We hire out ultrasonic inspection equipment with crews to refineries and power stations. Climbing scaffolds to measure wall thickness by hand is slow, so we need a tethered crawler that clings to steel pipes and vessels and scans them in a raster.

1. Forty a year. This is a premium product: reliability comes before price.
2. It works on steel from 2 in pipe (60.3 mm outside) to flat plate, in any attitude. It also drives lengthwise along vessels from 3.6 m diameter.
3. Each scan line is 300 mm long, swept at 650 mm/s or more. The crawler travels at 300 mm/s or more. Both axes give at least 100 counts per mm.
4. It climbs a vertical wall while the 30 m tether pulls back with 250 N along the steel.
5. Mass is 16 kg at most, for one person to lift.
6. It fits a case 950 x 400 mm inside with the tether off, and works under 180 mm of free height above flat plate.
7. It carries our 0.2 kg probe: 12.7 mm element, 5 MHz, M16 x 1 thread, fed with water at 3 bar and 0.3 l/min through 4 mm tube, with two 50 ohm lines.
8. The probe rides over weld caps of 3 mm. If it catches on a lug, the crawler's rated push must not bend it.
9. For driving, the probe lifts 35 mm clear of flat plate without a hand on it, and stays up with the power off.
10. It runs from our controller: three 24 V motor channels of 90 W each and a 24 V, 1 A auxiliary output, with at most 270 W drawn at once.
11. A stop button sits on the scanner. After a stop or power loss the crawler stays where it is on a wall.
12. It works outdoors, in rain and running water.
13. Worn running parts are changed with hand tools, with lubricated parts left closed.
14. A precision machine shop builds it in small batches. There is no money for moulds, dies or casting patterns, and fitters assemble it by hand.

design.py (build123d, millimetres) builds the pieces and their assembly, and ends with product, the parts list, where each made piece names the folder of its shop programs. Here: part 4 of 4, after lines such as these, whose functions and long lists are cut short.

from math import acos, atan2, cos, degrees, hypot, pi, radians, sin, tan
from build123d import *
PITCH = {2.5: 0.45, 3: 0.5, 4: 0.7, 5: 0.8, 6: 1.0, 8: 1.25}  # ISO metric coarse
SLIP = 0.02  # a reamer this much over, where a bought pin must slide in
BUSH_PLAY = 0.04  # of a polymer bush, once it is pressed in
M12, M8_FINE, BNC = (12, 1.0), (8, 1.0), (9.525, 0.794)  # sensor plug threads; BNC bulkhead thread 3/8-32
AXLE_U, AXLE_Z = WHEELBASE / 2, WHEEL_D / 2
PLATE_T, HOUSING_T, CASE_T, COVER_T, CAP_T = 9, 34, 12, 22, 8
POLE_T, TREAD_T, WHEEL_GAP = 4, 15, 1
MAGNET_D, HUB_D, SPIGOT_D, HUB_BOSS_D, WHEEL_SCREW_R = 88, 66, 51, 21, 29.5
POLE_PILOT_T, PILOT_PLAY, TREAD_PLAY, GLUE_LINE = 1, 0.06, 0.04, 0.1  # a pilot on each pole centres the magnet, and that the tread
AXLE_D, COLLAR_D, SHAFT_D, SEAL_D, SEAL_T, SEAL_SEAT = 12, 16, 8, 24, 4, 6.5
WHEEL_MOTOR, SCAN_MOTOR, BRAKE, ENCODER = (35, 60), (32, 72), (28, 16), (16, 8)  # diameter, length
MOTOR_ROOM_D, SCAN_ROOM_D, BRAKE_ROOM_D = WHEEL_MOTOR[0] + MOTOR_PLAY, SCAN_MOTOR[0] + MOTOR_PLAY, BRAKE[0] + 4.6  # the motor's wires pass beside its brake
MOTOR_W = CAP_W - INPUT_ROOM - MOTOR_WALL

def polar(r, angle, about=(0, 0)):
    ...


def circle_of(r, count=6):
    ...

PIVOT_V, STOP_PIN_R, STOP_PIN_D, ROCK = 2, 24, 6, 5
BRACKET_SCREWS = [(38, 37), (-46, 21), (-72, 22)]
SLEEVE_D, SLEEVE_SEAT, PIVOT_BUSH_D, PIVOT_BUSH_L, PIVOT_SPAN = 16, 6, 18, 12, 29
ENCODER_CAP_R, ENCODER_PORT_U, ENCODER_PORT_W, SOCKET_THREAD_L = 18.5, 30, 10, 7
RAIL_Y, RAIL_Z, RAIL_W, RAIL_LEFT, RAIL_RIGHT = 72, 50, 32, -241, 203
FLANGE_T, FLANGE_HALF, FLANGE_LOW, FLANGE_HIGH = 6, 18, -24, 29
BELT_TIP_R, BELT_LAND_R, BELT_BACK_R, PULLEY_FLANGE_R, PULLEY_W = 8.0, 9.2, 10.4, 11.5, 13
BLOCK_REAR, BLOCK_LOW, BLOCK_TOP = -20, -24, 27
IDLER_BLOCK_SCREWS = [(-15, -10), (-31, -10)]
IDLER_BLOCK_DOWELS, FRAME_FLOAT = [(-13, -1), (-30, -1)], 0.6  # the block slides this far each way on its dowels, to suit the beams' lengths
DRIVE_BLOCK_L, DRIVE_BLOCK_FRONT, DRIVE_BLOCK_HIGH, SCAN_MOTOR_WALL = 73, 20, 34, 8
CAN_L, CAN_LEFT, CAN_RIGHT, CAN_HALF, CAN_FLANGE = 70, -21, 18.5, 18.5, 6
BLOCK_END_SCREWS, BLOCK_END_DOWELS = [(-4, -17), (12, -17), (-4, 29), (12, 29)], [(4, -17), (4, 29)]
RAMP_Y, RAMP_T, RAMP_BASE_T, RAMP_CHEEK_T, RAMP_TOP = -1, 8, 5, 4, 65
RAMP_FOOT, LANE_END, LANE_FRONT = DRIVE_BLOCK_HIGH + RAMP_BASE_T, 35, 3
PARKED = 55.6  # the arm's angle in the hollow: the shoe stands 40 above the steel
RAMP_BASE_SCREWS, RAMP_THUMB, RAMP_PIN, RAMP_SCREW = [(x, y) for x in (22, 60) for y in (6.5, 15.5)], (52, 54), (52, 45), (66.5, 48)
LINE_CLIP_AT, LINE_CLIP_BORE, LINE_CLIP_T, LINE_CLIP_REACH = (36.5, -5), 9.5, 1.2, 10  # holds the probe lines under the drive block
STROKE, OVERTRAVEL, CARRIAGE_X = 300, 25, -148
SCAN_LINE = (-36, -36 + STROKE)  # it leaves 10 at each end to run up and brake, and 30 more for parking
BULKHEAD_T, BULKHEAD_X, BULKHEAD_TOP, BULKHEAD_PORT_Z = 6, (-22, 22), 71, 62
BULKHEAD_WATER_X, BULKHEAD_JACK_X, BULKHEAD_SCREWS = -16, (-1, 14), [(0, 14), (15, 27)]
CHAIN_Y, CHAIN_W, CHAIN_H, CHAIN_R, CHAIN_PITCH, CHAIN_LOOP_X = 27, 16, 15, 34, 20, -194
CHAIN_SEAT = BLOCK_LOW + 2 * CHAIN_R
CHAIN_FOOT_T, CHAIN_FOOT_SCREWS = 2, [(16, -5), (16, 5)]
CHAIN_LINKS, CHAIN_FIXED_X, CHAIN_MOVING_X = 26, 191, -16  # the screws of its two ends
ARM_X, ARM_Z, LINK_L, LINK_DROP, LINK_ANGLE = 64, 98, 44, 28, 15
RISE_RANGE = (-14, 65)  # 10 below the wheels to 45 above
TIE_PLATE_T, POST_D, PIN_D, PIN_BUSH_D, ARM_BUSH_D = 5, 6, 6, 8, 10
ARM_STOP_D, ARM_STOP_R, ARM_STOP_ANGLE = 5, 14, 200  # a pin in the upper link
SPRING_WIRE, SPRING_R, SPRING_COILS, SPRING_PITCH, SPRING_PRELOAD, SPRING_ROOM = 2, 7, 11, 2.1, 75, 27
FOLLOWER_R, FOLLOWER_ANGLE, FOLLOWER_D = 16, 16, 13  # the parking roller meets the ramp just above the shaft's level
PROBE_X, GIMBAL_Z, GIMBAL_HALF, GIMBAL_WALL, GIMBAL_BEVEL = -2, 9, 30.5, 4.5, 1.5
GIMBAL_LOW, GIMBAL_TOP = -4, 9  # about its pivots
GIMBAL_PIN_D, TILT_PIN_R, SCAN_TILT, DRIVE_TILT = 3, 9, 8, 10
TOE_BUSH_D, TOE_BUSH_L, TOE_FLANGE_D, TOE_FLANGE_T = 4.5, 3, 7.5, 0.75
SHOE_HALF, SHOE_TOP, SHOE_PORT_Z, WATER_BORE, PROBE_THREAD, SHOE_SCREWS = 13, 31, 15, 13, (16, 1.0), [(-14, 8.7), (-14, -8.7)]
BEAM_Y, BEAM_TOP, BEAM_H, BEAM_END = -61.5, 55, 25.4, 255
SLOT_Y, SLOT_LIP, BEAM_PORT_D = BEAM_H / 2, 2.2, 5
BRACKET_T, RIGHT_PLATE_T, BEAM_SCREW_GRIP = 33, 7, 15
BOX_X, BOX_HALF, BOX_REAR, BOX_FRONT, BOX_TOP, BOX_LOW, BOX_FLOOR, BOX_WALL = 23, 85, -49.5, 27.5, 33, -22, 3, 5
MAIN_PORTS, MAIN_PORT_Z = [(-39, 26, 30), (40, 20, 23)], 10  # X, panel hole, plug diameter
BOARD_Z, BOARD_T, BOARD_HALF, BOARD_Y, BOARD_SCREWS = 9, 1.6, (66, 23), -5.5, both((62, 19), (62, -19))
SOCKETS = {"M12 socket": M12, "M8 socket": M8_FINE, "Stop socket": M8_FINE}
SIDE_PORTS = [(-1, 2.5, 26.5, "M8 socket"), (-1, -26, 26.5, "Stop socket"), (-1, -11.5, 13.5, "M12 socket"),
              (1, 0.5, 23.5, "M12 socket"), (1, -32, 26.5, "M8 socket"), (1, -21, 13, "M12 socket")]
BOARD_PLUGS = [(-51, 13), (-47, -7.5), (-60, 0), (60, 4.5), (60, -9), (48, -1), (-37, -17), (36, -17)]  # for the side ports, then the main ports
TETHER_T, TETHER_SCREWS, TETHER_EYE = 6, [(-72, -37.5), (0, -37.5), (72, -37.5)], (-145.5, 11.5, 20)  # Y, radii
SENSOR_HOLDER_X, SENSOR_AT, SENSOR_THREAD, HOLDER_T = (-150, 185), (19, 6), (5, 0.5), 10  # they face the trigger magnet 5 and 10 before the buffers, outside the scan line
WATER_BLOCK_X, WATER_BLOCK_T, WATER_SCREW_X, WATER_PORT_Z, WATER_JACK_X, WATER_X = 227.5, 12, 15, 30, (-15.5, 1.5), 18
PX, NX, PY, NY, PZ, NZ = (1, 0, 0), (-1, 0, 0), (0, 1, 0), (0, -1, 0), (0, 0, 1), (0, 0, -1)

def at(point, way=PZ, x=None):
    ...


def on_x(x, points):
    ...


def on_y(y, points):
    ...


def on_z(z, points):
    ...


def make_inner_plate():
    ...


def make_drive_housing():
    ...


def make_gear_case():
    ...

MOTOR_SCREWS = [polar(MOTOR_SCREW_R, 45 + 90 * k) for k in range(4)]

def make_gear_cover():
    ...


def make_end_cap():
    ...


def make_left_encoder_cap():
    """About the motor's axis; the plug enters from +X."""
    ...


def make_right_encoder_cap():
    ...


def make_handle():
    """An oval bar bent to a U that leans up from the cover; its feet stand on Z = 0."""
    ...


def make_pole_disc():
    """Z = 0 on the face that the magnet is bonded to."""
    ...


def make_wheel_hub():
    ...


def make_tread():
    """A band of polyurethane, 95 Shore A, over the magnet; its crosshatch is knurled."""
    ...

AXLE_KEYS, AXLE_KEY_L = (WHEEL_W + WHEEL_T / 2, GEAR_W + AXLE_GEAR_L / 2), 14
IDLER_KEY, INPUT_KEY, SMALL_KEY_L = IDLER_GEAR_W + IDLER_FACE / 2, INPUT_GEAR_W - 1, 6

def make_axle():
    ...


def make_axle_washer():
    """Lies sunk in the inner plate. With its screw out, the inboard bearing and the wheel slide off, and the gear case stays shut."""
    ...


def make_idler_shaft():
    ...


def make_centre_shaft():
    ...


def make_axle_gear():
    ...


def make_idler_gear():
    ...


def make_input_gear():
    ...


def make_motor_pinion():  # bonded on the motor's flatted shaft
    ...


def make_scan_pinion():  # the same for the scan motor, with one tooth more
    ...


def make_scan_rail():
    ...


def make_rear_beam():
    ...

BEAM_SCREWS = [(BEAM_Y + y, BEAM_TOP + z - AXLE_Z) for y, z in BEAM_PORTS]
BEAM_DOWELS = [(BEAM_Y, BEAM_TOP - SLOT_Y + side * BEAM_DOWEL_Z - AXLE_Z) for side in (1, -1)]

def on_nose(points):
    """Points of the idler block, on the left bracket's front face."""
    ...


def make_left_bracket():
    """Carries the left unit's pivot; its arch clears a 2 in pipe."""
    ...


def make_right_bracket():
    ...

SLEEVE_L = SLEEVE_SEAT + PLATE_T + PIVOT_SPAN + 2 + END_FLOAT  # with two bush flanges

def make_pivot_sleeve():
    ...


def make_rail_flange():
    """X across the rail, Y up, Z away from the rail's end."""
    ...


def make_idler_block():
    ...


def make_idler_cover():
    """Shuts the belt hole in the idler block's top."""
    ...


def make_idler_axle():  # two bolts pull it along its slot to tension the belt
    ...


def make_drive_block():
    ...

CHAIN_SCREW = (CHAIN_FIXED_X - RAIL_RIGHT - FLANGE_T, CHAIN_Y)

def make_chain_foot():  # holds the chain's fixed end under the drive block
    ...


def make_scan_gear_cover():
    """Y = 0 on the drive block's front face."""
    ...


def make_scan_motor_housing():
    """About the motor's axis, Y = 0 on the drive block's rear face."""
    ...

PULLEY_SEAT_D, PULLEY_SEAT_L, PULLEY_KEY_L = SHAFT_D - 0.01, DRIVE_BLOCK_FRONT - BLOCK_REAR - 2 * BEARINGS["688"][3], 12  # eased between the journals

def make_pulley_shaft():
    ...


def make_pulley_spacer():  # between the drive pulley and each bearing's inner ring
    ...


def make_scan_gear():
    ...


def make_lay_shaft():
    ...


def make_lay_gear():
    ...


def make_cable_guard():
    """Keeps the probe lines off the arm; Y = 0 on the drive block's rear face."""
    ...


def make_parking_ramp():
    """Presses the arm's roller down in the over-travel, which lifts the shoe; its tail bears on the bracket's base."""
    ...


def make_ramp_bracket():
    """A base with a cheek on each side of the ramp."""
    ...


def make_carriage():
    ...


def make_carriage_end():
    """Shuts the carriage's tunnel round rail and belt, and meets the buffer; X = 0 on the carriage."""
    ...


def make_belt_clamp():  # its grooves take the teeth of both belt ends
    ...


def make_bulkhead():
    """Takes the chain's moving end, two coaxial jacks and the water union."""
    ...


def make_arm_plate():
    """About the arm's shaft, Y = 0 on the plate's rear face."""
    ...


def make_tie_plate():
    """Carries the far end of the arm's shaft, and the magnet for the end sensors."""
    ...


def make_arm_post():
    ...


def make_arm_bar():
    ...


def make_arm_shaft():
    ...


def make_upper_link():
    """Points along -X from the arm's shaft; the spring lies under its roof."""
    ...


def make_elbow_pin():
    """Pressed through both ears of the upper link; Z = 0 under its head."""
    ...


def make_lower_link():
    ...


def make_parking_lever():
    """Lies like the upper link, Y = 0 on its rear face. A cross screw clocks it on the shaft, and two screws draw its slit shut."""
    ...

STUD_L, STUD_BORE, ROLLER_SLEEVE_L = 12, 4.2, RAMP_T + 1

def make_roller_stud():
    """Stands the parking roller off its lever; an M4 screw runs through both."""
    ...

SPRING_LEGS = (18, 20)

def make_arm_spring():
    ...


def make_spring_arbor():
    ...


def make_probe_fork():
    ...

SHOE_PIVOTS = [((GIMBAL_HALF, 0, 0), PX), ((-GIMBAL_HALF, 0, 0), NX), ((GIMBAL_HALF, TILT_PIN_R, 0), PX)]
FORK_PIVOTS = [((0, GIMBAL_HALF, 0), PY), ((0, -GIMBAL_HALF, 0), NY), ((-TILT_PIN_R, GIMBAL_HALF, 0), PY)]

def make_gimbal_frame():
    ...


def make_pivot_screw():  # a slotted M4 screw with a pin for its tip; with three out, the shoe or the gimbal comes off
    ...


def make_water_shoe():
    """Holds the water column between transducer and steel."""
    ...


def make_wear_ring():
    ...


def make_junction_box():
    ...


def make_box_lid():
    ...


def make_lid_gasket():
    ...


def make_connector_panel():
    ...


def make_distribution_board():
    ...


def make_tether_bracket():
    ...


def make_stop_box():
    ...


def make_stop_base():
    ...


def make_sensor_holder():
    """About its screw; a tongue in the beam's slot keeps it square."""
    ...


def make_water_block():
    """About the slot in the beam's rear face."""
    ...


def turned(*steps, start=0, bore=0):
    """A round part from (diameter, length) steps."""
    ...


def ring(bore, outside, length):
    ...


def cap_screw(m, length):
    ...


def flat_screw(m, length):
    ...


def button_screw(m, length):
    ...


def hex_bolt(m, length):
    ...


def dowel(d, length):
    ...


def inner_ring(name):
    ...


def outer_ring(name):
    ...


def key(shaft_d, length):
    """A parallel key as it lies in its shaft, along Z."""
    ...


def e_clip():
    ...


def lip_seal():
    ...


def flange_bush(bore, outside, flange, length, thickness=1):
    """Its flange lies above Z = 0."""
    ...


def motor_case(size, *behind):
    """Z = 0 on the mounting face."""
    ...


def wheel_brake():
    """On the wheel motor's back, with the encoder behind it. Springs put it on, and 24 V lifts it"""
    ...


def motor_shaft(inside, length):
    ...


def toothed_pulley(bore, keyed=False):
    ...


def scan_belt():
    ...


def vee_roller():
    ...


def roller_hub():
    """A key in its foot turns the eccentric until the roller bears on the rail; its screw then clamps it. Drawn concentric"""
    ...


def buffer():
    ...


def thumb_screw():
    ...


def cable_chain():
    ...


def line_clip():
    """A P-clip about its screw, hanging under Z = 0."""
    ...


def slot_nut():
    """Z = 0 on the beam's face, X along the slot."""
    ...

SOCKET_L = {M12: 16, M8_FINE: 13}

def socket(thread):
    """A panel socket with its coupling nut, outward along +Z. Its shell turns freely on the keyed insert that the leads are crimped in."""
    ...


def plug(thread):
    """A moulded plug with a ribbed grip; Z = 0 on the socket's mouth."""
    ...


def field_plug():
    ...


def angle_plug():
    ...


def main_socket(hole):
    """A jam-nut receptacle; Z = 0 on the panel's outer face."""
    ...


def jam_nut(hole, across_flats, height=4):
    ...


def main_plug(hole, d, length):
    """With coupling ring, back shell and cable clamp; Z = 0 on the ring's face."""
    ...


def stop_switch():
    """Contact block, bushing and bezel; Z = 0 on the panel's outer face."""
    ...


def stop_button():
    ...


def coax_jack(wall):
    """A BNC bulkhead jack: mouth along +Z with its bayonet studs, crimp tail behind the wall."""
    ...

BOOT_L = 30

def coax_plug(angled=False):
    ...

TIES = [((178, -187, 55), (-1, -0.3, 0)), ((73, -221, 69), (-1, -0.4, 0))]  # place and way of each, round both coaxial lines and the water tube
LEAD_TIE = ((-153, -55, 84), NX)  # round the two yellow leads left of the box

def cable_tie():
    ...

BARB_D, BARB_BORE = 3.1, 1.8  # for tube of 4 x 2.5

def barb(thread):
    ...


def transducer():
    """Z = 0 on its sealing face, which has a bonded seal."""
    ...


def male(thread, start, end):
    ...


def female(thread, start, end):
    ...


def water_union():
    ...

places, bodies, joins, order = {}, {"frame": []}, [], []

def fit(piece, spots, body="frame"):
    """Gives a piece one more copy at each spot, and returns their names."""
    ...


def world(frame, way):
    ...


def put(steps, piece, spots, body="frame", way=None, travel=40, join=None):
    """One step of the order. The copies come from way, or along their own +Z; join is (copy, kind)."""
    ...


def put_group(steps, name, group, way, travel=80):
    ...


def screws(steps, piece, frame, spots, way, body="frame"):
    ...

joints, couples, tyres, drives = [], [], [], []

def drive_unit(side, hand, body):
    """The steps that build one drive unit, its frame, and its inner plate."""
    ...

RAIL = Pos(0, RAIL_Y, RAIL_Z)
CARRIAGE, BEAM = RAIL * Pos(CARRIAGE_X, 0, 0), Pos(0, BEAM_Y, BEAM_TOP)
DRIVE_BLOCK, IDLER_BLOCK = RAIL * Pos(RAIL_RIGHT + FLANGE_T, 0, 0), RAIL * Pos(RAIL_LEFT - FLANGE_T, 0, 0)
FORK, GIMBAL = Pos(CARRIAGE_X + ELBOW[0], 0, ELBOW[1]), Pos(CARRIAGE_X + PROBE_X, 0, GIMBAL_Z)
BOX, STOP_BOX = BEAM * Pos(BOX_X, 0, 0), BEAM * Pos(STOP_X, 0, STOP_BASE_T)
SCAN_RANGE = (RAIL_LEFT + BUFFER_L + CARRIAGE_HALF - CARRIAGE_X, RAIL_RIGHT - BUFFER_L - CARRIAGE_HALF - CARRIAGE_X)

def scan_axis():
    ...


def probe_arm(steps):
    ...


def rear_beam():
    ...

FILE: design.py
def scanner():
    order.extend(scan_axis())
    probe_arm(order)
    put(order, "Bulkhead", [CARRIAGE], "carriage")
    screws(order, "Screw M4x12", CARRIAGE, on_z(CHAIN_SEAT - 4.5, BULKHEAD_SCREWS), PZ, "carriage")
    jacks = put(order, "Coax jack", [CARRIAGE * at((x, BULKHEAD_T, BULKHEAD_PORT_Z), PY, PX) for x in BULKHEAD_JACK_X], "carriage")
    put(order, "Water union", [CARRIAGE * at((BULKHEAD_WATER_X, 0, BULKHEAD_PORT_Z), NY, PZ)], "carriage")
    put(order, "Chain foot", [DRIVE_BLOCK * Pos(0, 0, BLOCK_LOW)], way=NZ)
    screws(order, "Button screw M3x8", DRIVE_BLOCK, on_z(BLOCK_LOW - CHAIN_FOOT_T, CHAIN_FOOT_SCREWS), NZ)
    put(order, "Cable chain", [RAIL * Pos(0, CHAIN_Y, 0)], way=PY)
    screws(order, "Screw M3x6", DRIVE_BLOCK, on_z(BLOCK_LOW - CHAIN_FOOT_T, [CHAIN_SCREW]), NZ)
    put(order, "Line clip", [DRIVE_BLOCK * Pos(*LINE_CLIP_AT, BLOCK_LOW)], way=NZ)
    screws(order, "Button screw M3x8", DRIVE_BLOCK, on_z(BLOCK_LOW - 2 * LINE_CLIP_T, [LINE_CLIP_AT]), NZ)
    screws(order, "Flat screw M3x8", CARRIAGE, [(CHAIN_MOVING_X, CHAIN_Y, CHAIN_SEAT + 2.5)], PZ, "carriage")
    ramp_steps = []
    clevis = put(ramp_steps, "Ramp bracket", [DRIVE_BLOCK])
    put(ramp_steps, "Parking ramp", [DRIVE_BLOCK * Pos(0, RAMP_Y, 0)])
    put(ramp_steps, "Dowel 4x16", [DRIVE_BLOCK * at(spot, NY) for spot in on_y(RAMP_Y + RAMP_CHEEK_T - 0.1, [RAMP_PIN])], join=(clevis, "press"))
    screws(ramp_steps, "Screw M3x10", DRIVE_BLOCK, on_y(RAMP_Y + RAMP_CHEEK_T, [RAMP_SCREW]), PY)
    put_group(order, "ramp", ramp_steps, PZ, 30)
    screws(order, "Screw M3x10", DRIVE_BLOCK, on_z(RAMP_FOOT, RAMP_BASE_SCREWS), PZ)
    put(order, "Thumb screw", [DRIVE_BLOCK * at((RAMP_THUMB[0], RAMP_Y + RAMP_CHEEK_T, RAMP_THUMB[1]), PY)])

    left, right, bracket_steps, right_steps = Pos(-BEAM_END, 0, AXLE_Z), Pos(BEAM_END, 0, AXLE_Z), [], []
    bracket = put(bracket_steps, "Left bracket", [left])
    for x, way in ((-BRACKET_T, NX), (PIVOT_SPAN - BRACKET_T, PX)):
        put(bracket_steps, "Flange bush 16x12", [left * at((x, 0, PIVOT_V), way)], join=(bracket, "press"))
    put(bracket_steps, "Dowel 4x12", [left * Pos(0, -7.9, 0) * at(spot, PY) for spot in on_nose(IDLER_BLOCK_DOWELS)], join=(bracket, "press"))
    put(bracket_steps, "Dowel 6x12", [left * at(spot, PX) for spot in on_x(-6.9, BEAM_DOWELS)], join=(bracket, "press"))
    put_group(order, "left bracket", bracket_steps, NY, 40)
    screws(order, "Screw M5x40", IDLER_BLOCK, on_y(FLANGE_HALF - 5.5, IDLER_BLOCK_SCREWS), PY)  # tightened last, when the frame has found its length
    order.extend([{"group": "rear beam", "steps": rear_beam()}, {"put": ["@rear beam"], "path": [(10, 0, 0), (0, -80, 0)]}])
    screws(order, "Screw M6x30", left, on_x(-BEAM_SCREW_GRIP, BEAM_SCREWS), NX)
    bracket = put(right_steps, "Right bracket", [right])
    put(right_steps, "Dowel 6x12", [right * at(spot, NX) for spot in on_x(6.9, BEAM_DOWELS)], join=(bracket, "press"))
    put_group(order, "right bracket", right_steps, PX, 40)
    screws(order, "Screw M6x30", right, on_x(BEAM_SCREW_GRIP, BEAM_SCREWS), PX)
    screws(order, "Flat screw M4x16", DRIVE_BLOCK, on_x(DRIVE_BLOCK_L + RIGHT_PLATE_T, BLOCK_END_SCREWS), PX)
    steps, unit, _ = drive_unit(1, "right", "frame")
    put_group(order, "right unit", steps, PX, 50)
    screws(order, "Screw M5x16", unit, on_z(-RIGHT_PLATE_T, BRACKET_SCREWS), NZ)
    steps, unit, _ = drive_unit(-1, "left", "left unit")
    pivot = unit * at((0, PIVOT_V, PLATE_T + SLEEVE_SEAT), NZ)
    put(steps, "Pivot sleeve", [pivot], "left unit")
    put_group(order, "left unit", steps, NX, 50)
    put(order, "Pivot washer", [pivot * Pos(0, 0, SLEEVE_L)], "left unit", travel=20)
    screws(order, "Screw M8x60", pivot, [(0, 0, SLEEVE_L + 2)], PZ, "left unit")  # clamps the sleeve
    joints[:0] = [{"name": "scan", "type": "slide", "on": "frame", "moves": "carriage", "at": tuple(CARRIAGE.position), "axis": PX, "range": SCAN_RANGE},
                  {"name": "frame rock", "type": "hinge", "on": "frame", "moves": "left unit",
                   "at": tuple((pivot * Pos(0, 0, SLEEVE_L - PIVOT_SPAN / 2)).position), "axis": PX,
                   "range": (-ROCK, ROCK), "lifted": True, "holds_by": "load"}]

    # The leads are plugged in last.
    for name, plugs in (("M12 socket", ("Box plug", "Motor plug")), ("M8 socket", ("Sensor plug",)), ("Stop socket", ("Straight stop plug", "Stop plug"))):
        for spot in places[name]:
            mouth, off_box = spot * Pos(0, 0, SOCKET_L[SOCKETS[name]]), abs(world(spot, PZ)[0]) < 0.5
            put(order, plugs[off_box], [mouth], "left unit" if spot.position.X < -BEAM_END else "frame", travel=12)
    for name in ("Signal", "Power"):
        put(order, f"{name} plug", [places[f"{name} socket"][0] * Pos(0, 0, 4.5)])
    for k, spot in enumerate(places["Long coax jack"], 1):
        put(order, "Coax plug", [spot], join=(f"Long coax jack-{k}", "snap"))
    for jack, spot in zip(jacks, places["Coax jack"]):
        put(order, "Angled coax plug", [spot * Rot(0, 0, -50)], "carriage", join=(jack, "snap"))
    order.append({"put": fit("Cable tie", [at(point, way, PZ) for point, way in TIES]), "in_place": "tied"})
    order.append({"put": fit("Lead tie", [at(*LEAD_TIE, PZ)]), "in_place": "tied"})


# ---------------------------------------------------------------- cables
RUBBER, YELLOW, GREY = "black rubber", "#f2d21b plastic", "#a3a8b0 plastic"


def lead(d, finish, start, first, *rest, body="frame"):
    """A cable that leaves start along first, passes the points that follow and arrives along the last entry. A body's name holds for the points after it."""
    *points, last = rest
    stations = [[body, start]]
    for point in points:
        if isinstance(point, str):
            body = point
        else:
            stations.append([body, point])
    spots = [Vector(point) for _, point in stations]
    ways = [first, *(tuple((b - a).normalized() + (c - b).normalized()) for a, b, c in zip(spots, spots[1:], spots[2:])), last]
    return {"d": d, "finish": finish, "through": [[*station, way] for station, way in zip(stations, ways)]}


def tail(piece, copy, *point):
    """A point of a placed piece."""
    return tuple((places[piece][copy - 1] * Pos(*((0, 0) + point)[-3:])).position)


def power_cables():
    scan_plug, right_plug, left_plug = (tail("Motor plug", k, 35) for k in (1, 2, 3))
    left_box, right_box, scan_box = (tail("Box plug", k, 42) for k in (1, 2, 3))
    cables = [
        lead(5, GREY, left_plug, NY, "frame", (-260, -104, 90), (-215, -97, 82), (-182, -93, 76), (-167, -117, 66), (-189, -136, 65), (-209, -121, 78),
             (-193, -95, 85), (-165, -82, 73), left_box, PX, body="left unit"),
        lead(5, GREY, right_plug, NY, (274, -106, 87), (257, -112, 83), (240, -100, 85), (231, -68, 92), (209, -56, 92), (180, -62, 80), right_box, NX),
        lead(5, GREY, scan_plug, NY, (265, -89, 66), (278, -111, 79), (269, -121, 94), (248, -113, 102), (222, -86, 96), (195, -79, 76), scan_box, NX),
        lead(10, "#303236 rubber", tail("Signal plug", 1, 76), NY, (-3, -226, 59), (33, -245, 42), (63, -238, 25), (116, -215, 13), (143, -230, 8),
             (148, -262, 6), (112, -300, 6), (-1, -1, 0)),
        lead(8, GREY, tail("Power plug", 1, 64), NY, (67, -216, 60), (69, -250, 42), (67, -300, 5), NY),
    ]
    for (side, y, z, name), (plug_x, plug_y) in zip(SIDE_PORTS, BOARD_PLUGS):  # inside the junction box
        heavy = name == "M12 socket"
        start, end = (tuple((BOX * Pos(*p)).position) for p in ((side * (BOX_HALF - 7), y, z), (plug_x, BOARD_Y + plug_y, BOARD_Z + BOARD_T + 1.5 * heavy)))
        cables.append(lead(3 if heavy else 2, GREY, start, (-side, 0, 0), end, (-side, 0, -0.5 * (z > 20)) if heavy else NZ))
    for (x, _, _), (plug_x, plug_y) in zip(MAIN_PORTS, BOARD_PLUGS[-2:]):
        start, end = (tuple((BOX * Pos(*p)).position) for p in (((x + plug_x) / 2, BOX_REAR + 10.5, MAIN_PORT_Z + 3),
                (plug_x, BOARD_Y + plug_y, BOARD_Z + BOARD_T + 2.4)))
        cables.append(lead(4.8, GREY, start, PY, end, PY))
    return cables


def motor_leads():
    """Each motor's two wires and the leads of its brake and encoder. Half a turn of slack lets the socket's insert stand out of its port."""
    def along(piece, copy, finish, first, path, last, body="frame"):
        start, *rest = (tail(piece, copy, *polar(r, angle), z) for r, angle, z in path)
        return lead(1.5, finish, start, world(places[piece][copy - 1], first), *rest, last, body=body)

    def to_port(hand, z):
        return [(13, 95 * hand, z), (13, 60 * hand, z), (13.7, 32 * hand, z), (17.5, 9 * hand, z), (ENCODER_PORT_U - SOCKET_THREAD_L, 4 * hand, z)]

    port, back, beside = -MOTOR_W - ENCODER_PORT_W, -WHEEL_MOTOR[1], (BRAKE[0] + BRAKE_ROOM_D) / 4
    behind = back - BRAKE[1]
    # Points are a radius, an angle from the port and z
    in_cap = [("red plastic", NZ, [(beside, 180, back), (beside, 180, behind + 4), (beside, 170, behind - 2.5), (14, 135, port - 1.5), *to_port(1, port - 1.5)]),
              ("black plastic", NZ, [(beside, 160, back), (beside, 160, behind + 6), (beside, 152, behind), (14.3, 125, port + 1.5), *to_port(1, port + 1.5)]),
              ("blue plastic", NZ, [(10.5, -140, behind), (11, -129, behind - 4.5), *to_port(-1, port - 1.5)]),
              (GREY, None, [(r, angle, port + 1.5) for r, angle in ((ENCODER[0] / 2, -178), (12, -170), (14.6, -153), (14.5, -126))] + to_port(-1, port + 1.5))]
    cables = [along("Wheel motor", copy, finish, first or (*polar(1, turn + path[0][1]), 0), [(r, turn + angle, z) for r, angle, z in path], NY, body)
              for copy, body, turn in ((1, "frame", 90), (2, "left unit", -90)) for finish, first, path in in_cap]
    back, floor = -SCAN_MOTOR[1], BLOCK_REAR - CAN_L + SOCKET_THREAD_L - DRIVE_BLOCK_FRONT + SCAN_MOTOR_WALL
    for finish, start, end in (("red plastic", 190, 37), ("black plastic", 215, 53)):
        path = [(12, start, back), (12, start - 25, back - 7), (12, (start + end) / 2, back - 11.5), (12, end + 25, floor + 7), (12, end, floor)]
        cables.append(along("Scan motor", 1, finish, NZ, path, NY))
    return cables + [along("Scan motor", 1, GREY, NZ, [(3, 53, back - ENCODER[1]), (7.5, 53, floor)], NY)]


def sensor_cables():
    left_plug, right_plug, stop_plug = tail("Sensor plug", 1, 31), tail("Sensor plug", 2, 31), tail("Straight stop plug", 1, 31)
    x, y, z = tail("Stop socket", 2, -7)
    low, high = ([tail("Lead tie", 1, up, 0, along) for along in (-8, 0, 8)] for up in (-1.8, 1.8))
    return [
        lead(3.5, YELLOW, left_plug, NX, *low, (-172, -57, 78), (-177, -68, 69), (-165, -78, 62), (-147, -82, 60), (-134, -74, 60),
             tail("End sensor", 1, -24), PY),
        lead(3.5, YELLOW, stop_plug, NX, (-122, -80, 83), (-132, -61, 86), *high, (-173, -62, 86), (-173, -77, 85), (-159, -88, 83), (-143, -101, 74),
             (-148, -113, 66), (-168, -113, 62), tail("Stop plug", 1, 22, 0, 5.5), NX),
        lead(3.5, YELLOW, right_plug, PX, (179, -84, 81), (194, -99, 79), (183, -118, 71), (166, -111, 63), (167, -95, 59), (187, -85, 59), (201, -76, 61),
             tail("End sensor", 2, -24), PY),
        *(lead(1.4, f"{colour} plastic", (x + dx, y, z + dz), PY, (x + dx, BEAM_Y - 6.5, z + dz), PY)  # both contacts and the lamp
          for colour, (dx, dz) in zip(("brown", "white", "blue", "black", "grey", "pink"), circle_of(1.8))),
    ]


def probe_lines():
    low, chain_end = RAIL_Z + BLOCK_LOW + CHAIN_H / 2, CARRIAGE_X + CHAIN_MOVING_X

    def through_chain(x, dy, dz):
        """From beside the scan motor, under the drive block and along the chain."""
        y = RAIL_Y + CHAIN_Y + dy
        loop = [polar(CHAIN_R - dz, -90 - 30 * k, (CHAIN_LOOP_X, low + CHAIN_R)) for k in range(7)]
        return [(x, 10, 36 + dz), (x, 44, 21 + dz), (x, 62, 20 + dz), (x, y - 23, 20 + dz), (x - 7, y - 6, 22 + dz), (x - 23, y, 30 + dz),
                (CHAIN_FIXED_X, y, low + dz + 1),
                (CHAIN_FIXED_X - 25, y, low + dz), (CHAIN_FIXED_X - 45, y, low + dz),
                "carriage", (CHAIN_LOOP_X + 15, y, low + dz), *on_y(y, loop), (chain_end + 4, y, loop[-1][1])]

    def through_ties(up, across):
        return [tail("Cable tie", copy, up, across, along) for copy in (1, 2) for along in (-8, 0, 8)]

    cables = [
        lead(4, YELLOW, tail("Hose barb", 1, 10), PY, (245, -58, 68), (244, -37, 59), (238.5, -18, 46), *through_chain(238, 2.4, 0),
             (-137, 108, 104), (-115, 112, 122), (-121, 109, 151), (-149, 106, 149), (-163, 102, 123), tail("Water union", 1, -BULKHEAD_T - 7), NY),
        lead(4, YELLOW, tail("Water union", 1, 10), NY, (-167, 42, 108), (-180, 22, 90), (-193, 10, 68), (-198, 0, 45), "shoe", (-190, 0, 28),
             tail("Shoe barb", 1, 10), PX, body="carriage"),
        lead(2.5, RUBBER, tail("Coax jack", 1, -BULKHEAD_T - 11), NY, (-150, 36, 106), (-158, 18, 88), (-174, 6, 76), "shoe", (-173, 0, 62),
             tail("Transducer", 1, -11, 0, 17), PX, body="carriage"),
        lead(4, "clear", tail("Hose barb", 2, 10), NY, (245, -137, 68), (236, -164, 60), (213, -179, 54), *through_ties(-1.6, 0),
             (35, -250, 56), (8, -300, 3), (-1, -4, 0)),
    ]
    coax_ends = [[(219, -56, 66), (227, -38, 58), (231, -20, 49)], [(230, -56, 66), (232, -38, 58), (234, -20, 46)]]
    coax_loops = [[(-124, 100, 98), (-94, 105, 110), (-88, 105, 136), (-110, 103, 146)], [(-120, 96, 97), (-84, 97, 104), (-72, 98, 130), (-94, 99, 144)]]
    for k, dz, end, loop in zip((1, 2), (1.6, -1.6), coax_ends, coax_loops):
        cables += [
            lead(2.5, RUBBER, tail("Long coax jack", k, -WATER_BLOCK_T - 11), PY, *end, *through_chain(233, -2.4, dz), *loop,
                 tail("Angled coax plug", k, BOOT_L, 0, 23), world(places["Angled coax plug"][k - 1], NX)),
            lead(3, RUBBER, tail("Coax plug", k, 27), NY, (214 + 4 * k, -148, 68), (200 + 2 * k, -170 - 3 * k, 61), *through_ties(1.6, 4.5 - 3 * k),
                 (32, -236 - 3 * k, 62), (4 - 4 * k, -290, 3), (-1, -4, 0)),
        ]
    return cables


def copies(piece, shape):
    return [place * shape for place in places[piece]]


if __name__ == "__main__":
    scanner()
    assembly = Compound(children=[
        *copies("Inner plate", make_inner_plate()),  # Inner plate
        *copies("Drive housing", make_drive_housing()),  # Drive housing
        *copies("Gear case", make_gear_case()),  # Gear case
        *copies("Gear cover", make_gear_cover()),  # Gear cover
        *copies("End cap", make_end_cap()),  # End cap
        *copies("Left encoder cap", make_left_encoder_cap()),  # Left encoder cap
        *copies("Right encoder cap", make_right_encoder_cap()),  # Right encoder cap
        *copies("Handle", make_handle()),  # Handle
        *copies("Pole disc", make_pole_disc()),  # Pole disc
        *copies("Wheel hub", make_wheel_hub()),  # Wheel hub
        *copies("Tread", make_tread()),  # Tread
        *copies("Axle", make_axle()),  # Axle
        *copies("Axle washer", make_axle_washer()),  # Axle washer
        *copies("Idler shaft", make_idler_shaft()),  # Idler shaft
        *copies("Centre shaft", make_centre_shaft()),  # Centre shaft
        *copies("Axle gear", make_axle_gear()),  # Axle gear
        *copies("Idler gear", make_idler_gear()),  # Idler gear
        *copies("Input gear", make_input_gear()),  # Input gear
        *copies("Motor pinion", make_motor_pinion()),  # Motor pinion
        *copies("Scan pinion", make_scan_pinion()),  # Scan pinion
        *copies("Scan rail", make_scan_rail()),  # Scan rail
        *copies("Rear beam", make_rear_beam()),  # Rear beam
        *copies("Left bracket", make_left_bracket()),  # Left bracket
        *copies("Right bracket", make_right_bracket()),  # Right bracket
        *copies("Pivot sleeve", make_pivot_sleeve()),  # Pivot sleeve
        *copies("Rail flange", make_rail_flange()),  # Rail flange
        *copies("Idler block", make_idler_block()),  # Idler block
        *copies("Idler cover", make_idler_cover()),  # Idler cover
        *copies("Idler axle", make_idler_axle()),  # Idler axle
        *copies("Drive block", make_drive_block()),  # Drive block
        *copies("Scan gear cover", make_scan_gear_cover()),  # Scan gear cover
        *copies("Scan motor housing", make_scan_motor_housing()),  # Scan motor housing
        *copies("Pulley shaft", make_pulley_shaft()),  # Pulley shaft
        *copies("Pulley spacer", make_pulley_spacer()),  # Pulley spacer
        *copies("Scan gear", make_scan_gear()),  # Scan gear
        *copies("Lay shaft", make_lay_shaft()),  # Lay shaft
        *copies("Lay gear", make_lay_gear()),  # Lay gear
        *copies("Chain foot", make_chain_foot()),  # Chain foot
        *copies("Cable guard", make_cable_guard()),  # Cable guard
        *copies("Parking ramp", make_parking_ramp()),  # Parking ramp
        *copies("Ramp bracket", make_ramp_bracket()),  # Ramp bracket
        *copies("Carriage", make_carriage()),  # Carriage
        *copies("Carriage end", make_carriage_end()),  # Carriage end
        *copies("Belt clamp", make_belt_clamp()),  # Belt clamp
        *copies("Bulkhead", make_bulkhead()),  # Bulkhead
        *copies("Arm plate", make_arm_plate()),  # Arm plate
        *copies("Tie plate", make_tie_plate()),  # Tie plate
        *copies("Arm post", make_arm_post()),  # Arm post
        *copies("Arm bar", make_arm_bar()),  # Arm bar
        *copies("Arm shaft", make_arm_shaft()),  # Arm shaft
        *copies("Upper link", make_upper_link()),  # Upper link
        *copies("Elbow pin", make_elbow_pin()),  # Elbow pin
        *copies("Lower link", make_lower_link()),  # Lower link
        *copies("Parking lever", make_parking_lever()),  # Parking lever
        *copies("Roller stud", make_roller_stud()),  # Roller stud
        *copies("Arm spring", make_arm_spring()),  # Arm spring
        *copies("Spring arbor", make_spring_arbor()),  # Spring arbor
        *copies("Probe fork", make_probe_fork()),  # Probe fork
        *copies("Gimbal frame", make_gimbal_frame()),  # Gimbal frame
        *copies("Pivot screw", make_pivot_screw()),  # Pivot screw
        *copies("Water shoe", make_water_shoe()),  # Water shoe
        *copies("Wear ring", make_wear_ring()),  # Wear ring
        *copies("Junction box", make_junction_box()),  # Junction box
        *copies("Box lid", make_box_lid()),  # Box lid
        *copies("Lid gasket", make_lid_gasket()),  # Lid gasket
        *copies("Connector panel", make_connector_panel()),  # Connector panel
        *copies("Distribution board", make_distribution_board()),  # Distribution board
        *copies("Tether bracket", make_tether_bracket()),  # Tether bracket
        *copies("Stop box", make_stop_box()),  # Stop box
        *copies("Stop base", make_stop_base()),  # Stop base
        *copies("Sensor holder", make_sensor_holder()),  # Sensor holder
        *copies("Water block", make_water_block()),  # Water block
        *copies("Wheel motor", motor_case(WHEEL_MOTOR)),  # Wheel motor
        *copies("Wheel brake", wheel_brake()),  # Wheel brake
        *copies("Wheel motor shaft", motor_shaft(WHEEL_MOTOR[1] + BRAKE[1], 10)),  # Wheel motor shaft
        *copies("Scan motor", motor_case(SCAN_MOTOR, ENCODER)),  # Scan motor
        *copies("Scan motor shaft", motor_shaft(SCAN_MOTOR[1], 14)),  # Scan motor shaft
        *copies("Ring magnet", ring(HUB_D, MAGNET_D - TREAD_PLAY, TREAD_T - 2 * GLUE_LINE)),  # Ring magnet
        *copies("Lip seal", lip_seal()),  # Lip seal
        *copies("Bearing 6901 outer", outer_ring("6901")),  # Bearing 6901 outer
        *copies("Bearing 6901 inner", inner_ring("6901")),  # Bearing 6901 inner
        *copies("Bearing 688 outer", outer_ring("688")),  # Bearing 688 outer
        *copies("Bearing 688 inner", inner_ring("688")),  # Bearing 688 inner
        *copies("Bearing 684 outer", outer_ring("684")),  # Bearing 684 outer
        *copies("Bearing 684 inner", inner_ring("684")),  # Bearing 684 inner
        *copies("Key 4x14", key(AXLE_D, AXLE_KEY_L)),  # Key 4x14
        *copies("Key 2x6", key(SHAFT_D, SMALL_KEY_L)),  # Key 2x6
        *copies("Key 2x12", key(SHAFT_D, PULLEY_KEY_L)),  # Key 2x12
        *copies("Spacer 12x1", ring(12.1, 15.8, 1)),  # Spacer 12x1
        *copies("Spacer 8x0.5", ring(8.1, 10, 0.5)),  # Spacer 8x0.5
        *copies("E-clip 7", e_clip()),  # E-clip 7
        *copies("Flange bush 16x12", flange_bush(SLEEVE_D, PIVOT_BUSH_D, 24, PIVOT_BUSH_L)),  # Flange bush 16x12
        *copies("Flange bush 8x7", flange_bush(SHAFT_D, ARM_BUSH_D, 15, 7)),  # Flange bush 8x7
        *copies("Flange bush 8x6", flange_bush(SHAFT_D, ARM_BUSH_D, 15, 6)),  # Flange bush 8x6
        *copies("Bush 6x8", ring(PIN_D + BUSH_PLAY, PIN_BUSH_D, 8)),  # Bush 6x8
        *copies("Flange bush 3x3", flange_bush(GIMBAL_PIN_D + BUSH_PLAY, TOE_BUSH_D, TOE_FLANGE_D, TOE_BUSH_L, TOE_FLANGE_T)),  # Flange bush 3x3
        *copies("Hard pin 5x16", dowel(ARM_STOP_D, 16)),  # Hard pin 5x16
        *copies("Parking roller", turned((FOLLOWER_D, RAMP_T), start=0.5, bore=6)),  # Parking roller
        *copies("Roller sleeve", turned((7, 0.45), (5.96, ROLLER_SLEEVE_L - 0.9), (7, 0.45), bore=4)),  # Roller sleeve
        *copies("Line clip", line_clip()),  # Line clip
        *copies("Pivot washer", ring(8.4, 24, 2)),  # Pivot washer
        *copies("Drive pulley", toothed_pulley(SHAFT_D + SLIP, True)),  # Drive pulley
        *copies("Idler pulley", toothed_pulley(11)),  # Idler pulley
        *copies("Idler sleeve", turned((13, 2.2), (10.96, PULLEY_W + 0.2), (13, 2.2), start=-8.8, bore=SHAFT_D)),  # Idler sleeve
        *copies("Scan belt", scan_belt()),  # Scan belt
        *copies("Vee roller", vee_roller()),  # Vee roller
        *copies("Roller hub", roller_hub()),  # Roller hub
        *copies("Buffer", buffer()),  # Buffer
        *copies("Thumb screw", thumb_screw()),  # Thumb screw
        *copies("Cable chain", cable_chain()),  # Cable chain
        *copies("Slot nut", slot_nut()),  # Slot nut

        *copies("M12 socket", socket(M12)),  # M12 socket
        *copies("M8 socket", socket(M8_FINE)),  # M8 socket
        *copies("Stop socket", socket(M8_FINE)),  # Stop socket
        *copies("Motor plug", plug(M12)),  # Motor plug
        *copies("Box plug", field_plug()),  # Box plug
        *copies("Sensor plug", plug(M8_FINE)),  # Sensor plug
        *copies("Straight stop plug", plug(M8_FINE)),  # Straight stop plug
        *copies("Stop plug", angle_plug()),  # Stop plug
        *copies("Signal socket", main_socket(26)),  # Signal socket
        *copies("Signal socket nut", jam_nut(26, 32)),  # Signal socket nut
        *copies("Power socket", main_socket(20)),  # Power socket
        *copies("Power socket nut", jam_nut(20, 26)),  # Power socket nut
        *copies("Signal plug", main_plug(26, 30, 76)),  # Signal plug
        *copies("Power plug", main_plug(20, 23, 64)),  # Power plug
        *copies("Stop switch", stop_switch()),  # Stop switch
        *copies("Stop button", stop_button()),  # Stop button
        *copies("Stop switch nut", jam_nut(16, 19, 3)),  # Stop switch nut
        *copies("End sensor", turned((SENSOR_THREAD[0], 24), start=-24)),  # End sensor
        *copies("Trigger magnet", ring(0, 6, 3)),  # Trigger magnet
        *copies("Coax jack", coax_jack(BULKHEAD_T)),  # Coax jack
        *copies("Long coax jack", coax_jack(WATER_BLOCK_T)),  # Long coax jack
        *copies("Coax plug", coax_plug()),  # Coax plug
        *copies("Angled coax plug", coax_plug(True)),  # Angled coax plug
        *copies("Cable tie", cable_tie()),  # Cable tie
        *copies("Lead tie", cable_tie()),  # Lead tie
        *copies("Shoe barb", barb(10)),  # Shoe barb
        *copies("Hose barb", barb(4)),  # Hose barb
        *copies("Water union", water_union()),  # Water union
        *copies("Transducer", transducer()),  # Transducer
        *copies("Bolt M3x20", hex_bolt(3, 20)),  # Bolt M3x20
        *copies("Button screw M3x8", button_screw(3, 8)),  # Button screw M3x8
        *copies("Button screw M3x16", button_screw(3, 16)),  # Button screw M3x16
        *copies("Button screw M4x12", button_screw(4, 12)),  # Button screw M4x12
        *copies("Button screw M4x30", button_screw(4, 30)),  # Button screw M4x30
        *copies("Button screw M5x10", button_screw(5, 10)),  # Button screw M5x10
        *copies("Flat screw M3x8", flat_screw(3, 8)),  # Flat screw M3x8
        *copies("Flat screw M3x10", flat_screw(3, 10)),  # Flat screw M3x10
        *copies("Flat screw M3x12", flat_screw(3, 12)),  # Flat screw M3x12
        *copies("Flat screw M3x16", flat_screw(3, 16)),  # Flat screw M3x16
        *copies("Flat screw M4x12", flat_screw(4, 12)),  # Flat screw M4x12
        *copies("Flat screw M4x16", flat_screw(4, 16)),  # Flat screw M4x16
        *copies("Flat screw M5x16", flat_screw(5, 16)),  # Flat screw M5x16
        *copies("Screw M3x6", cap_screw(3, 6)),  # Screw M3x6
        *copies("Screw M3x8", cap_screw(3, 8)),  # Screw M3x8
        *copies("Screw M3x10", cap_screw(3, 10)),  # Screw M3x10
        *copies("Screw M3x12", cap_screw(3, 12)),  # Screw M3x12
        *copies("Screw M3x16", cap_screw(3, 16)),  # Screw M3x16
        *copies("Screw M3x20", cap_screw(3, 20)),  # Screw M3x20
        *copies("Screw M3x30", cap_screw(3, 30)),  # Screw M3x30
        *copies("Screw M3x50", cap_screw(3, 50)),  # Screw M3x50
        *copies("Screw M4x12", cap_screw(4, 12)),  # Screw M4x12
        *copies("Screw M4x16", cap_screw(4, 16)),  # Screw M4x16
        *copies("Screw M5x12", cap_screw(5, 12)),  # Screw M5x12
        *copies("Screw M5x16", cap_screw(5, 16)),  # Screw M5x16
        *copies("Screw M5x30", cap_screw(5, 30)),  # Screw M5x30
        *copies("Screw M5x40", cap_screw(5, 40)),  # Screw M5x40
        *copies("Screw M6x30", cap_screw(6, 30)),  # Screw M6x30
        *copies("Screw M8x60", cap_screw(8, 60)),  # Screw M8x60
        *copies("Dowel 3x10", dowel(3, 10)),  # Dowel 3x10
        *copies("Dowel 4x12", dowel(4, 12)),  # Dowel 4x12
        *copies("Dowel 4x16", dowel(4, 16)),  # Dowel 4x16
        *copies("Dowel 4x24", dowel(4, 24)),  # Dowel 4x24
        *copies("Dowel 6x12", dowel(6, 12)),  # Dowel 6x12
        *copies("Dowel 6x16", dowel(6, 16)),  # Dowel 6x16
        *copies("Dowel 6x40", dowel(6, 40)),  # Dowel 6x40
    ])

    ALU, PROFILE, STAINLESS, GEAR_STEEL = "aluminium 6061-T6", "aluminium 6063-T6", "stainless steel 303", "alloy steel 42CrMo4"
    ACETAL, NBR = "acetal (POM)", "rubber NBR"
    BLACK, CLEAR_ANODISED, STEEL, NICKEL = "#1b1b1d anodised aluminium", "aluminium", "stainless steel", "nickel"
    PLASTIC, OLIVE = "black plastic", "#5c5a45 paint"
    IDLER_UNIT, ROLLER_UNIT = "idler pulley HTD 3M, 20 teeth, with ball bearings, bore 8", "vee guide roller 24 x 10 with ball bearings on an eccentric M5 hub"
    FOLLOWER_UNIT = "track roller 13 x 8, bore 4, with sealed ball bearings and an acetal tyre"
    STOP_UNIT = "emergency stop button 29 mm, 16 mm bushing, two positively opening NC contacts 24 V 1 A, LED lamp"
    WHEEL_UNIT = "DC servo motor 35 x 60, 24 V 90 W, 0.14 N m, with power-off brake 0.2 N m, 24 V 4 W, and 512-count encoder, on flying leads"
    SCAN_UNIT = "DC servo motor 32 x 72, 24 V 90 W, 0.14 N m, with 4096-count encoder, on flying leads"
    MOTOR_THREADS = [female((3, 0.5), (x, y, 0), (x, y, -6)) for x, y in MOTOR_SCREWS]
    # Screws, dowels, clips and bearings are bought in stainless steel, the bearings with rubber seals and clearance C3.
    # Screws in pieces that move get thread locker.
    STANDARDS = {"Screw": "ISO4762", "Flat screw": "ISO10642", "Button screw": "ISO7380", "Bolt": "ISO4017", "Dowel": "ISO2338"}

    def unit(name, finish, grams, *threads):
        return {"bought": name, "finish": finish, "grams": grams, **({"threads": list(threads)} if threads else {})}

    made = {
        "Inner plate": (ALU, BLACK),
        "Drive housing": (ALU, BLACK),
        "Gear case": (ALU, BLACK),
        "Gear cover": (ALU, BLACK),
        "End cap": (ALU, BLACK),
        "Left encoder cap": (ALU, BLACK),
        "Right encoder cap": (ALU, BLACK),
        "Handle": (PROFILE, "#2a2b2e paint"),
        "Pole disc": ("mild steel S235", NICKEL),
        "Wheel hub": (ALU, CLEAR_ANODISED),
        "Tread": ("TPU", "#7d2428 plastic"),
        "Axle": (STAINLESS, STEEL),
        "Axle washer": (STAINLESS, STEEL),
        "Idler shaft": (GEAR_STEEL, STEEL),
        "Centre shaft": (GEAR_STEEL, STEEL),
        "Axle gear": (GEAR_STEEL, STEEL),
        "Idler gear": (GEAR_STEEL, STEEL),
        "Input gear": (GEAR_STEEL, STEEL),
        "Motor pinion": (GEAR_STEEL, STEEL),
        "Scan pinion": (GEAR_STEEL, STEEL),
        "Scan rail": (PROFILE, CLEAR_ANODISED),
        "Rear beam": (PROFILE, CLEAR_ANODISED),
        "Left bracket": (ALU, BLACK),
        "Right bracket": (ALU, BLACK),
        "Pivot sleeve": ("stainless steel 420", STEEL),
        "Rail flange": (ALU, BLACK),
        "Idler block": (ALU, BLACK),
        "Idler cover": (ALU, BLACK),
        "Idler axle": (STAINLESS, STEEL),
        "Drive block": (ALU, BLACK),
        "Scan gear cover": (ALU, BLACK),
        "Scan motor housing": (ALU, BLACK),
        "Pulley shaft": (STAINLESS, STEEL),
        "Pulley spacer": (STAINLESS, STEEL),
        "Scan gear": (GEAR_STEEL, STEEL),
        "Lay shaft": (GEAR_STEEL, STEEL),
        "Lay gear": (GEAR_STEEL, STEEL),
        "Chain foot": ("stainless steel 304", STEEL),
        "Cable guard": (ALU, BLACK),
        "Parking ramp": (ALU, BLACK),
        "Ramp bracket": (ALU, BLACK),
        "Carriage": (ALU, BLACK),
        "Carriage end": (ALU, BLACK),
        "Belt clamp": (ALU, CLEAR_ANODISED),
        "Bulkhead": (ALU, BLACK),
        "Arm plate": ("aluminium 7075-T6", BLACK),
        "Tie plate": (ALU, BLACK),
        "Arm post": (STAINLESS, STEEL),
        "Arm bar": (ALU, BLACK),
        "Arm shaft": (STAINLESS, STEEL),
        "Upper link": ("aluminium 7075-T6", BLACK),
        "Elbow pin": (STAINLESS, STEEL),
        "Lower link": (ALU, BLACK),
        "Parking lever": (ALU, BLACK),
        "Roller stud": (STAINLESS, STEEL),
        "Arm spring": ("stainless spring steel 301", STEEL),
        "Spring arbor": (ACETAL, PLASTIC),
        "Probe fork": ("aluminium 7075-T6", BLACK),
        "Gimbal frame": (ALU, CLEAR_ANODISED),
        "Pivot screw": (STAINLESS, STEEL),
        "Water shoe": (ALU, BLACK),
        "Wear ring": ("stainless steel 420", STEEL),
        "Junction box": (ALU, BLACK),
        "Box lid": (ALU, BLACK),
        "Lid gasket": (NBR, RUBBER),
        "Connector panel": (ALU, BLACK),
        "Distribution board": ("FR4", "green plastic"),
        "Tether bracket": (ALU, BLACK),
        "Stop box": (ALU, BLACK),
        "Stop base": (ALU, BLACK),
        "Sensor holder": (ALU, BLACK),
        "Water block": (ALU, BLACK),
    }
    pieces = {
        **{name: {"folder": name.lower().replace(" ", "_"), "material": material, "finish": finish} for name, (material, finish) in made.items()},
        **{name: {"bought": f"{STANDARDS[kind]} {size}", "finish": STEEL} for name in places for kind, _, size in [name.rpartition(" ")] if kind in STANDARDS},
        "Wheel motor": unit(WHEEL_UNIT, STEEL, 285, *MOTOR_THREADS),
        "Wheel brake": unit(WHEEL_UNIT, STEEL, 65),
        "Wheel motor shaft": unit(WHEEL_UNIT, STEEL, 13),
        "Scan motor": unit(SCAN_UNIT, STEEL, 295, *MOTOR_THREADS),
        "Scan motor shaft": unit(SCAN_UNIT, STEEL, 13),
        "Ring magnet": unit("neodymium ring magnet 88 x 66 x 14.8, N48M, axially magnetised, ground inside and out", NICKEL, 295),
        "Lip seal": {**unit("shaft seal 16 x 24 x 4", RUBBER, 1.5), "material": NBR},
        "Bearing 6901 outer": {"bought": "BEARING 6901"},
        "Bearing 6901 inner": {"bought": "BEARING 6901"},
        "Bearing 688 outer": {"bought": "BEARING 688"},
        "Bearing 688 inner": {"bought": "BEARING 688"},
        "Bearing 684 outer": {"bought": "BEARING 684"},
        "Bearing 684 inner": {"bought": "BEARING 684"},
        "Key 4x14": unit("parallel key DIN 6885 A 4 x 4 x 14", STEEL, 1.6),
        "Key 2x6": unit("parallel key DIN 6885 A 2 x 2 x 6", STEEL, 0.2),
        "Key 2x12": unit("parallel key DIN 6885 A 2 x 2 x 12", STEEL, 0.4),
        "Spacer 12x1": unit("inner ring spacer 12 x 16 x 1, stainless", STEEL, 0.6),
        "Spacer 8x0.5": unit("inner ring spacer 8 x 10 x 0.5, stainless", STEEL, 0.1),
        "E-clip 7": {"bought": "DIN6799 7"},
        "Flange bush 16x12": unit("polymer flange bush 16 x 18 x 12", PLASTIC, 1.2),
        "Flange bush 8x7": unit("polymer flange bush 8 x 10 x 7", PLASTIC, 0.4),
        "Flange bush 8x6": unit("polymer flange bush 8 x 10 x 6", PLASTIC, 0.4),
        "Bush 6x8": unit("polymer plain bush 6 x 8 x 8", PLASTIC, 0.3),
        "Flange bush 3x3": unit("polymer flange bush 3 x 4.5 x 3", PLASTIC, 0.1),
        "Hard pin 5x16": unit("dowel pin ISO 8734 5 x 16, hardened stainless steel", STEEL, 2.4),
        "Parking roller": unit(FOLLOWER_UNIT, PLASTIC, 2.5),
        "Roller sleeve": unit(FOLLOWER_UNIT, STEEL, 1.2),
        "Line clip": {**unit("nylon P-clip 9.5", PLASTIC, 1), "material": "PA6"},
        "Pivot washer": unit("large washer ISO 7093, 8.4 x 24 x 2, stainless", STEEL, 6),
        "Drive pulley": unit("toothed pulley HTD 3M, 20 teeth, bore 8 with keyway 2", "aluminium", 9),
        "Idler pulley": unit(IDLER_UNIT, "aluminium", 8),
        "Idler sleeve": unit(IDLER_UNIT, STEEL, 6),
        "Scan belt": {**unit("toothed belt HTD 3M, 9 wide, corded polyurethane", RUBBER, 22), "material": "TPU"},
        "Vee roller": unit(ROLLER_UNIT, PLASTIC, 6),
        "Roller hub": unit(ROLLER_UNIT, STEEL, 6, female((5, 0.8), 6, -3.5)),
        "Buffer": {"bought": "FOOT 6x5"},
        "Thumb screw": unit("knurled thumb screw M4 x 12", "brass", 16, male((4, 0.7), 0, -12)),
        "Cable chain": {**unit("cable chain 10 x 10, pitch 20, least radius 28, with end brackets", PLASTIC, 40,
                                  female((3, 0.5), (CHAIN_FIXED_X, 0, BLOCK_LOW), (CHAIN_FIXED_X, 0, BLOCK_LOW + 4))), "material": "PA6"},
        "Slot nut": unit("T-slot nut M5 for 1 in profile", STEEL, 3, female((5, 0.8), -SLOT_LIP, -6.8)),
        "M12 socket": unit("M12 hybrid panel socket, 2 power poles of 8 A and 6 signal poles, with coupling nut", NICKEL, 14, male(M12, 0, -7),
                           female(M12, 16, 8)),
        "M8 socket": unit("M8 panel socket, 4 poles, with coupling nut", NICKEL, 6, male(M8_FINE, 0, -7), female(M8_FINE, 13, 5)),
        "Stop socket": unit("M8 panel socket, 6 poles, with coupling nut", NICKEL, 6, male(M8_FINE, 0, -7), female(M8_FINE, 13, 5)),
        "Motor plug": unit("moulded M12 plug, 2 power poles of 8 A and 6 signal poles", YELLOW, 10, male(M12, 0, -7)),
        "Box plug": unit("wireable M12 plug, 2 power poles of 8 A and 6 signal poles", PLASTIC, 18, male(M12, 0, -7)),
        "Sensor plug": unit("moulded M8 plug, 4 poles", YELLOW, 4, male(M8_FINE, 0, -7)),
        "Straight stop plug": unit("moulded M8 plug, 6 poles", YELLOW, 4, male(M8_FINE, 0, -7)),
        "Stop plug": unit("moulded angled M8 plug, 6 poles", YELLOW, 4, male(M8_FINE, 0, -7)),
        "Signal socket": unit("sealed circular jam-nut receptacle, M26 mounting, 26 poles", OLIVE, 25, male((26, 1.5), 4, -3), male((24, 1.5), 15, 4)),
        "Signal socket nut": unit("jam nut M26 x 1.5", OLIVE, 4, female((26, 1.5), 4, 0)),
        "Power socket": unit("sealed circular jam-nut receptacle, M20 mounting, 8 poles of 7.5 A", OLIVE, 16, male((20, 1.5), 4, -3), male((18, 1.5), 15, 4)),
        "Power socket nut": unit("jam nut M20 x 1.5", OLIVE, 3, female((20, 1.5), 4, 0)),
        "Signal plug": unit("circular plug with cable clamp, 26 poles", OLIVE, 45, female((24, 1.5), 0, 11)),
        "Power plug": unit("circular plug with cable clamp, 8 poles of 7.5 A", OLIVE, 28, female((18, 1.5), 0, 11)),
        "Stop switch": unit(STOP_UNIT, PLASTIC, 16, male((16, 1), 0, -9)),
        "Stop button": unit(STOP_UNIT, "#d8232f plastic", 6),
        "Stop switch nut": unit("lock ring M16 x 1", PLASTIC, 1, female((16, 1), 3, 0)),
        # The end sensors let go well above the wheels' stray field. The trigger magnet is glued in with its south pole toward them
        "End sensor": unit("Hall switch M5, 5 V, open collector, unipolar, on at 15 mT, off at 10 mT", STEEL, 4, male(SENSOR_THREAD, 0, -24)),
        "Trigger magnet": {"bought": "MAGNET 6x3"},
        "Coax jack": unit("BNC bulkhead jack, 50 ohms", NICKEL, 9, male(BNC, 0, -8)),
        "Long coax jack": unit("long BNC bulkhead jack, 50 ohms", NICKEL, 11, male(BNC, 0, -14)),
        "Coax plug": unit("BNC plug, 50 ohms", NICKEL, 9),
        "Angled coax plug": unit("angled BNC plug with boot, 50 ohms", NICKEL, 12),
        "Cable tie": {**unit("cable tie 2.5 x 100, cut short", "white plastic", 0.1), "material": "nylon"},
        "Lead tie": {**unit("black cable tie 2.5 x 100, cut short", PLASTIC, 0.1), "material": "nylon"},
        "Shoe barb": unit("hose barb M5 x 10 for 4 mm tube", NICKEL, 2.5, male((5, 0.8), 0, -10)),
        "Hose barb": unit("hose barb M5 for 4 mm tube", NICKEL, 2, male((5, 0.8), 0, -4)),
        "Water union": unit("bulkhead barb M5 for 4 mm tube", NICKEL, 3, male((5, 0.8), 0, -BULKHEAD_T)),
        "Transducer": unit("ultrasonic immersion transducer 12.7 mm, 5 MHz, focused at 50 mm", STEEL, 30, male(PROBE_THREAD, 0, -9)),
    }
    pieces["Pivot screw"]["threads"] = [male((4, PITCH[4]), 0, 0.5 - GIMBAL_WALL)]
    pieces["Gimbal frame"]["threads"] = [female((4, PITCH[4]), spot, tuple(Vector(spot) - GIMBAL_WALL * Vector(way))) for spot, way in SHOE_PIVOTS + FORK_PIVOTS]

    def leg_tip(y, angle, way, length):
        x, z = polar(length, angle + way, polar(SPRING_R, angle))
        return CARRIAGE_X + ARM_X + x, y, ARM_Z + z

    # The carriage's place and the arm's angle as the roller runs along the ramp; on the way out the spring keeps it there
    ramp_lift = [(SCAN_LINE[1], 0), (SCAN_LINE[1] + 10, 0), (280, 20.5), (285, 37), (291, 53.5), (294, 58.5), (297, 60.5), (301, 56), (SCAN_RANGE[1], PARKED)]

    def along_ramp(points):
        return [{"move": {"scan": x, "shoe rise": rise}, "seconds": round(abs(x - before) / 45, 2), "steady": True}
                for (before, _), (x, rise) in zip(points, points[1:])]

    product = {
        "name": "Magnetic-wheel ultrasonic raster scanner",
        "yearly": 40,
        "pieces": pieces,
        "bodies": bodies,
        "joins": joins,
        "joints": joints,
        "stops": [
            {"joint": "scan", "at": SCAN_RANGE[0], "between": ["Carriage end-1", "Buffer-1"]},
            {"joint": "scan", "at": SCAN_RANGE[1], "between": ["Carriage end-2", "Buffer-2"]},
            *[{"joint": "shoe rise", "at": end, "between": ["Hard pin 5x16-1", "Arm plate-1"]} for end in RISE_RANGE],
            *[{"joint": "shoe tilt scan", "at": end, "between": ["Pivot screw-6", "Probe fork-1"]} for end in (-SCAN_TILT, SCAN_TILT)],
            *[{"joint": "shoe tilt drive", "at": end, "between": ["Pivot screw-3", "Water shoe-1"]} for end in (-DRIVE_TILT, DRIVE_TILT)],
            *[{"joint": "frame rock", "at": end, "between": ["Dowel 6x16-3", "Left bracket-1"]} for end in (-ROCK, ROCK)],
        ],
        "loops": [{"between": ["lower link", "fork"], "at": tuple((FORK * Pos(0, 0, -LINK_DROP)).position), "axis": PY}],
        "couples": couples,
        "followers": [{"joint": "shoe rise", "between": ["Parking roller-1", "Parking ramp-1"], "pushed": True}],
        "drives": drives,
        "rolls": {"along": PY, "wheels": tyres},
        "slings": [["Cable chain-1", "frame", "carriage"]],
        "springs": [{"copy": "Arm spring-1", "from": ["carriage", leg_tip(SPRING_COILS * SPRING_PITCH / 2, 270, 90, SPRING_LEGS[1])],
                     "to": ["upper link", leg_tip(-SPRING_COILS * SPRING_PITCH / 2, 270 + LINK_ANGLE, -90, SPRING_LEGS[0])]}],
        "tools": [{"on": "Water shoe-1", "at": (CARRIAGE_X + PROBE_X, 0, 0), "payload_kg": 0.2}],
        # Supply, from the controller through the 30 m tether (power plug, 7.5 A contacts):
        #   three motor pairs from its servo amplifiers (29 V bus, 24 V at the motor), 3.3 A rated and 6 A peak each;
        #   logic rail 24 V 0.75 A, fused at 1 A on the board, for the brakes (0.33 A), the relay coils (0.09 A) and a converter.
        #   That makes 5 V 0.25 A for encoders, end sensors, line drivers and the stop button's lamp.
        #   The controller limits each motor channel to 90 W, and to 84 W while all three motors run, by slowing the motors.
        # Left, right and scan motor: force-guided 8 A relay K1, K2, K3 on the board, then one grey lead each (8 A power poles), which also carries its encoder.
        # Wheel brakes: the second poles of K1 and K2 lift them, through the same grey leads. A stop, a power loss or a pulled lead puts them on.
        #   Each holds 0.2 x 72.7 = 14.5 N m at its wheels; on a wall the weight asks 3.1, and 8.9 with the tether's rated pull.
        #   At rest the servos hold. The scan axis has no brake: upright, its carriage sinks to the buffer at under 50 mm/s.
        # Encoders and both end sensors (yellow leads): RS-422 line drivers on the board, then the signal plug.
        # Stop circuit (yellow six-pole lead), in two channels of opposite polarity, each through its own contact of the scanner's and the controller's button:
        #   A feeds the relay coils from the logic rail, through the amplifiers' ready contacts and a holding contact of K3; B is their return to ground.
        #   A short that bridges one leaves the other to stop the drives, and one between the two blows the fuse. The lamp's 5 V can't hold a relay.
        #   When either opens, the relays drop the brakes and put each motor on a 3.3 ohm resistor in place of its amplifier: 5.2 A from full speed.
        #   They stay out when the button is let go. The voltage across the coils enables the amplifiers, and the encoders stay live.
        #   The controller reads both channels and each relay's back contact. Its reset key bridges the holding contact only if a pressed button opened
        #   both channels, and all three relays report out.
        # Every lead inside the junction box ends in a keyed header of the board, and each motor's in the keyed insert of its M12 socket.
        # The scanner works on a safety line, which is tied to the handles. The tether bracket takes the tether's pull along the steel off the plugs.
        #   Overhead the tether is hung off within 5 m, for a pull of 125 N away from bare steel, or 65 N on 1 mm of paint, lifts a rear wheel.
        # Probe: two 50 ohm lines and the water tube go from the water block through the cable chain to the carriage.
        #   The tube brings 0.3 l/min through the tether at 3 bar. On a 2 in pipe up to 0.2 runs out under the sole, and the rest through the bleed hole.
        #   The probe holder bears the wheels' rated push of 413 N against a lug; the controller allows their peak torque only with the shoe parked.
        "cables": power_cables() + motor_leads() + sensor_cables() + probe_lines(),
        "order": order,
        "show": [
            {"move": {"scan": SCAN_LINE[1]}, "seconds": 0.9},
            {"move": {"roll": 40}, "seconds": 0.4},
            {"move": {"scan": -20}, "seconds": 0.9},
            {"move": {"roll": 80}, "seconds": 0.4},
            {"move": {"scan": SCAN_LINE[1]}, "seconds": 0.9},
            *along_ramp(ramp_lift),
            {"move": {"roll": 170, "shoe tilt scan": 7, "shoe tilt drive": -9}, "seconds": 0.5},
            {"move": {"roll": 260, "shoe tilt scan": -7, "shoe tilt drive": 9}, "seconds": 0.5},
            {"move": {"roll": 300, "shoe tilt scan": 0, "shoe tilt drive": 0}, "seconds": 0.4},
            *along_ramp(ramp_lift[::-1]),
        ],
        "spec": {
            "size": [820, None, None],
            "grams": 12200,
            "volts": 24,
            "watts": 270,
            "work": [{"drive": "scan", "by": "motor", "out": "scan", "travel": STROKE + 2 * OVERTRAVEL, "newtons": 70, "rated": 89}],
            "loads": [{"joint": "scan", "newtons": 89}, {"joint": "left drive", "newton_metres": 9.5}, {"joint": "right drive", "newton_metres": 9.5},
                      {"on": "Tether bracket-1", "newtons": 250, "way": NY, "at": (BOX_X, BEAM_Y + TETHER_EYE[0] - TETHER_EYE[1],
                              BEAM_TOP + BOX_LOW - TETHER_T / 2)},
                      {"on": "Gimbal frame-1", "newtons": 413, "way": NY, "at": (CARRIAGE_X + PROBE_X, GIMBAL_HALF, GIMBAL_Z + GIMBAL_TOP / 2)}],
            "flows": [{"of": "water", "bar": 3, "in": tail("Shoe barb", 1, 9), "out": (CARRIAGE_X + PROBE_X, 0, 1), "bore": BARB_BORE}],
        },
    }
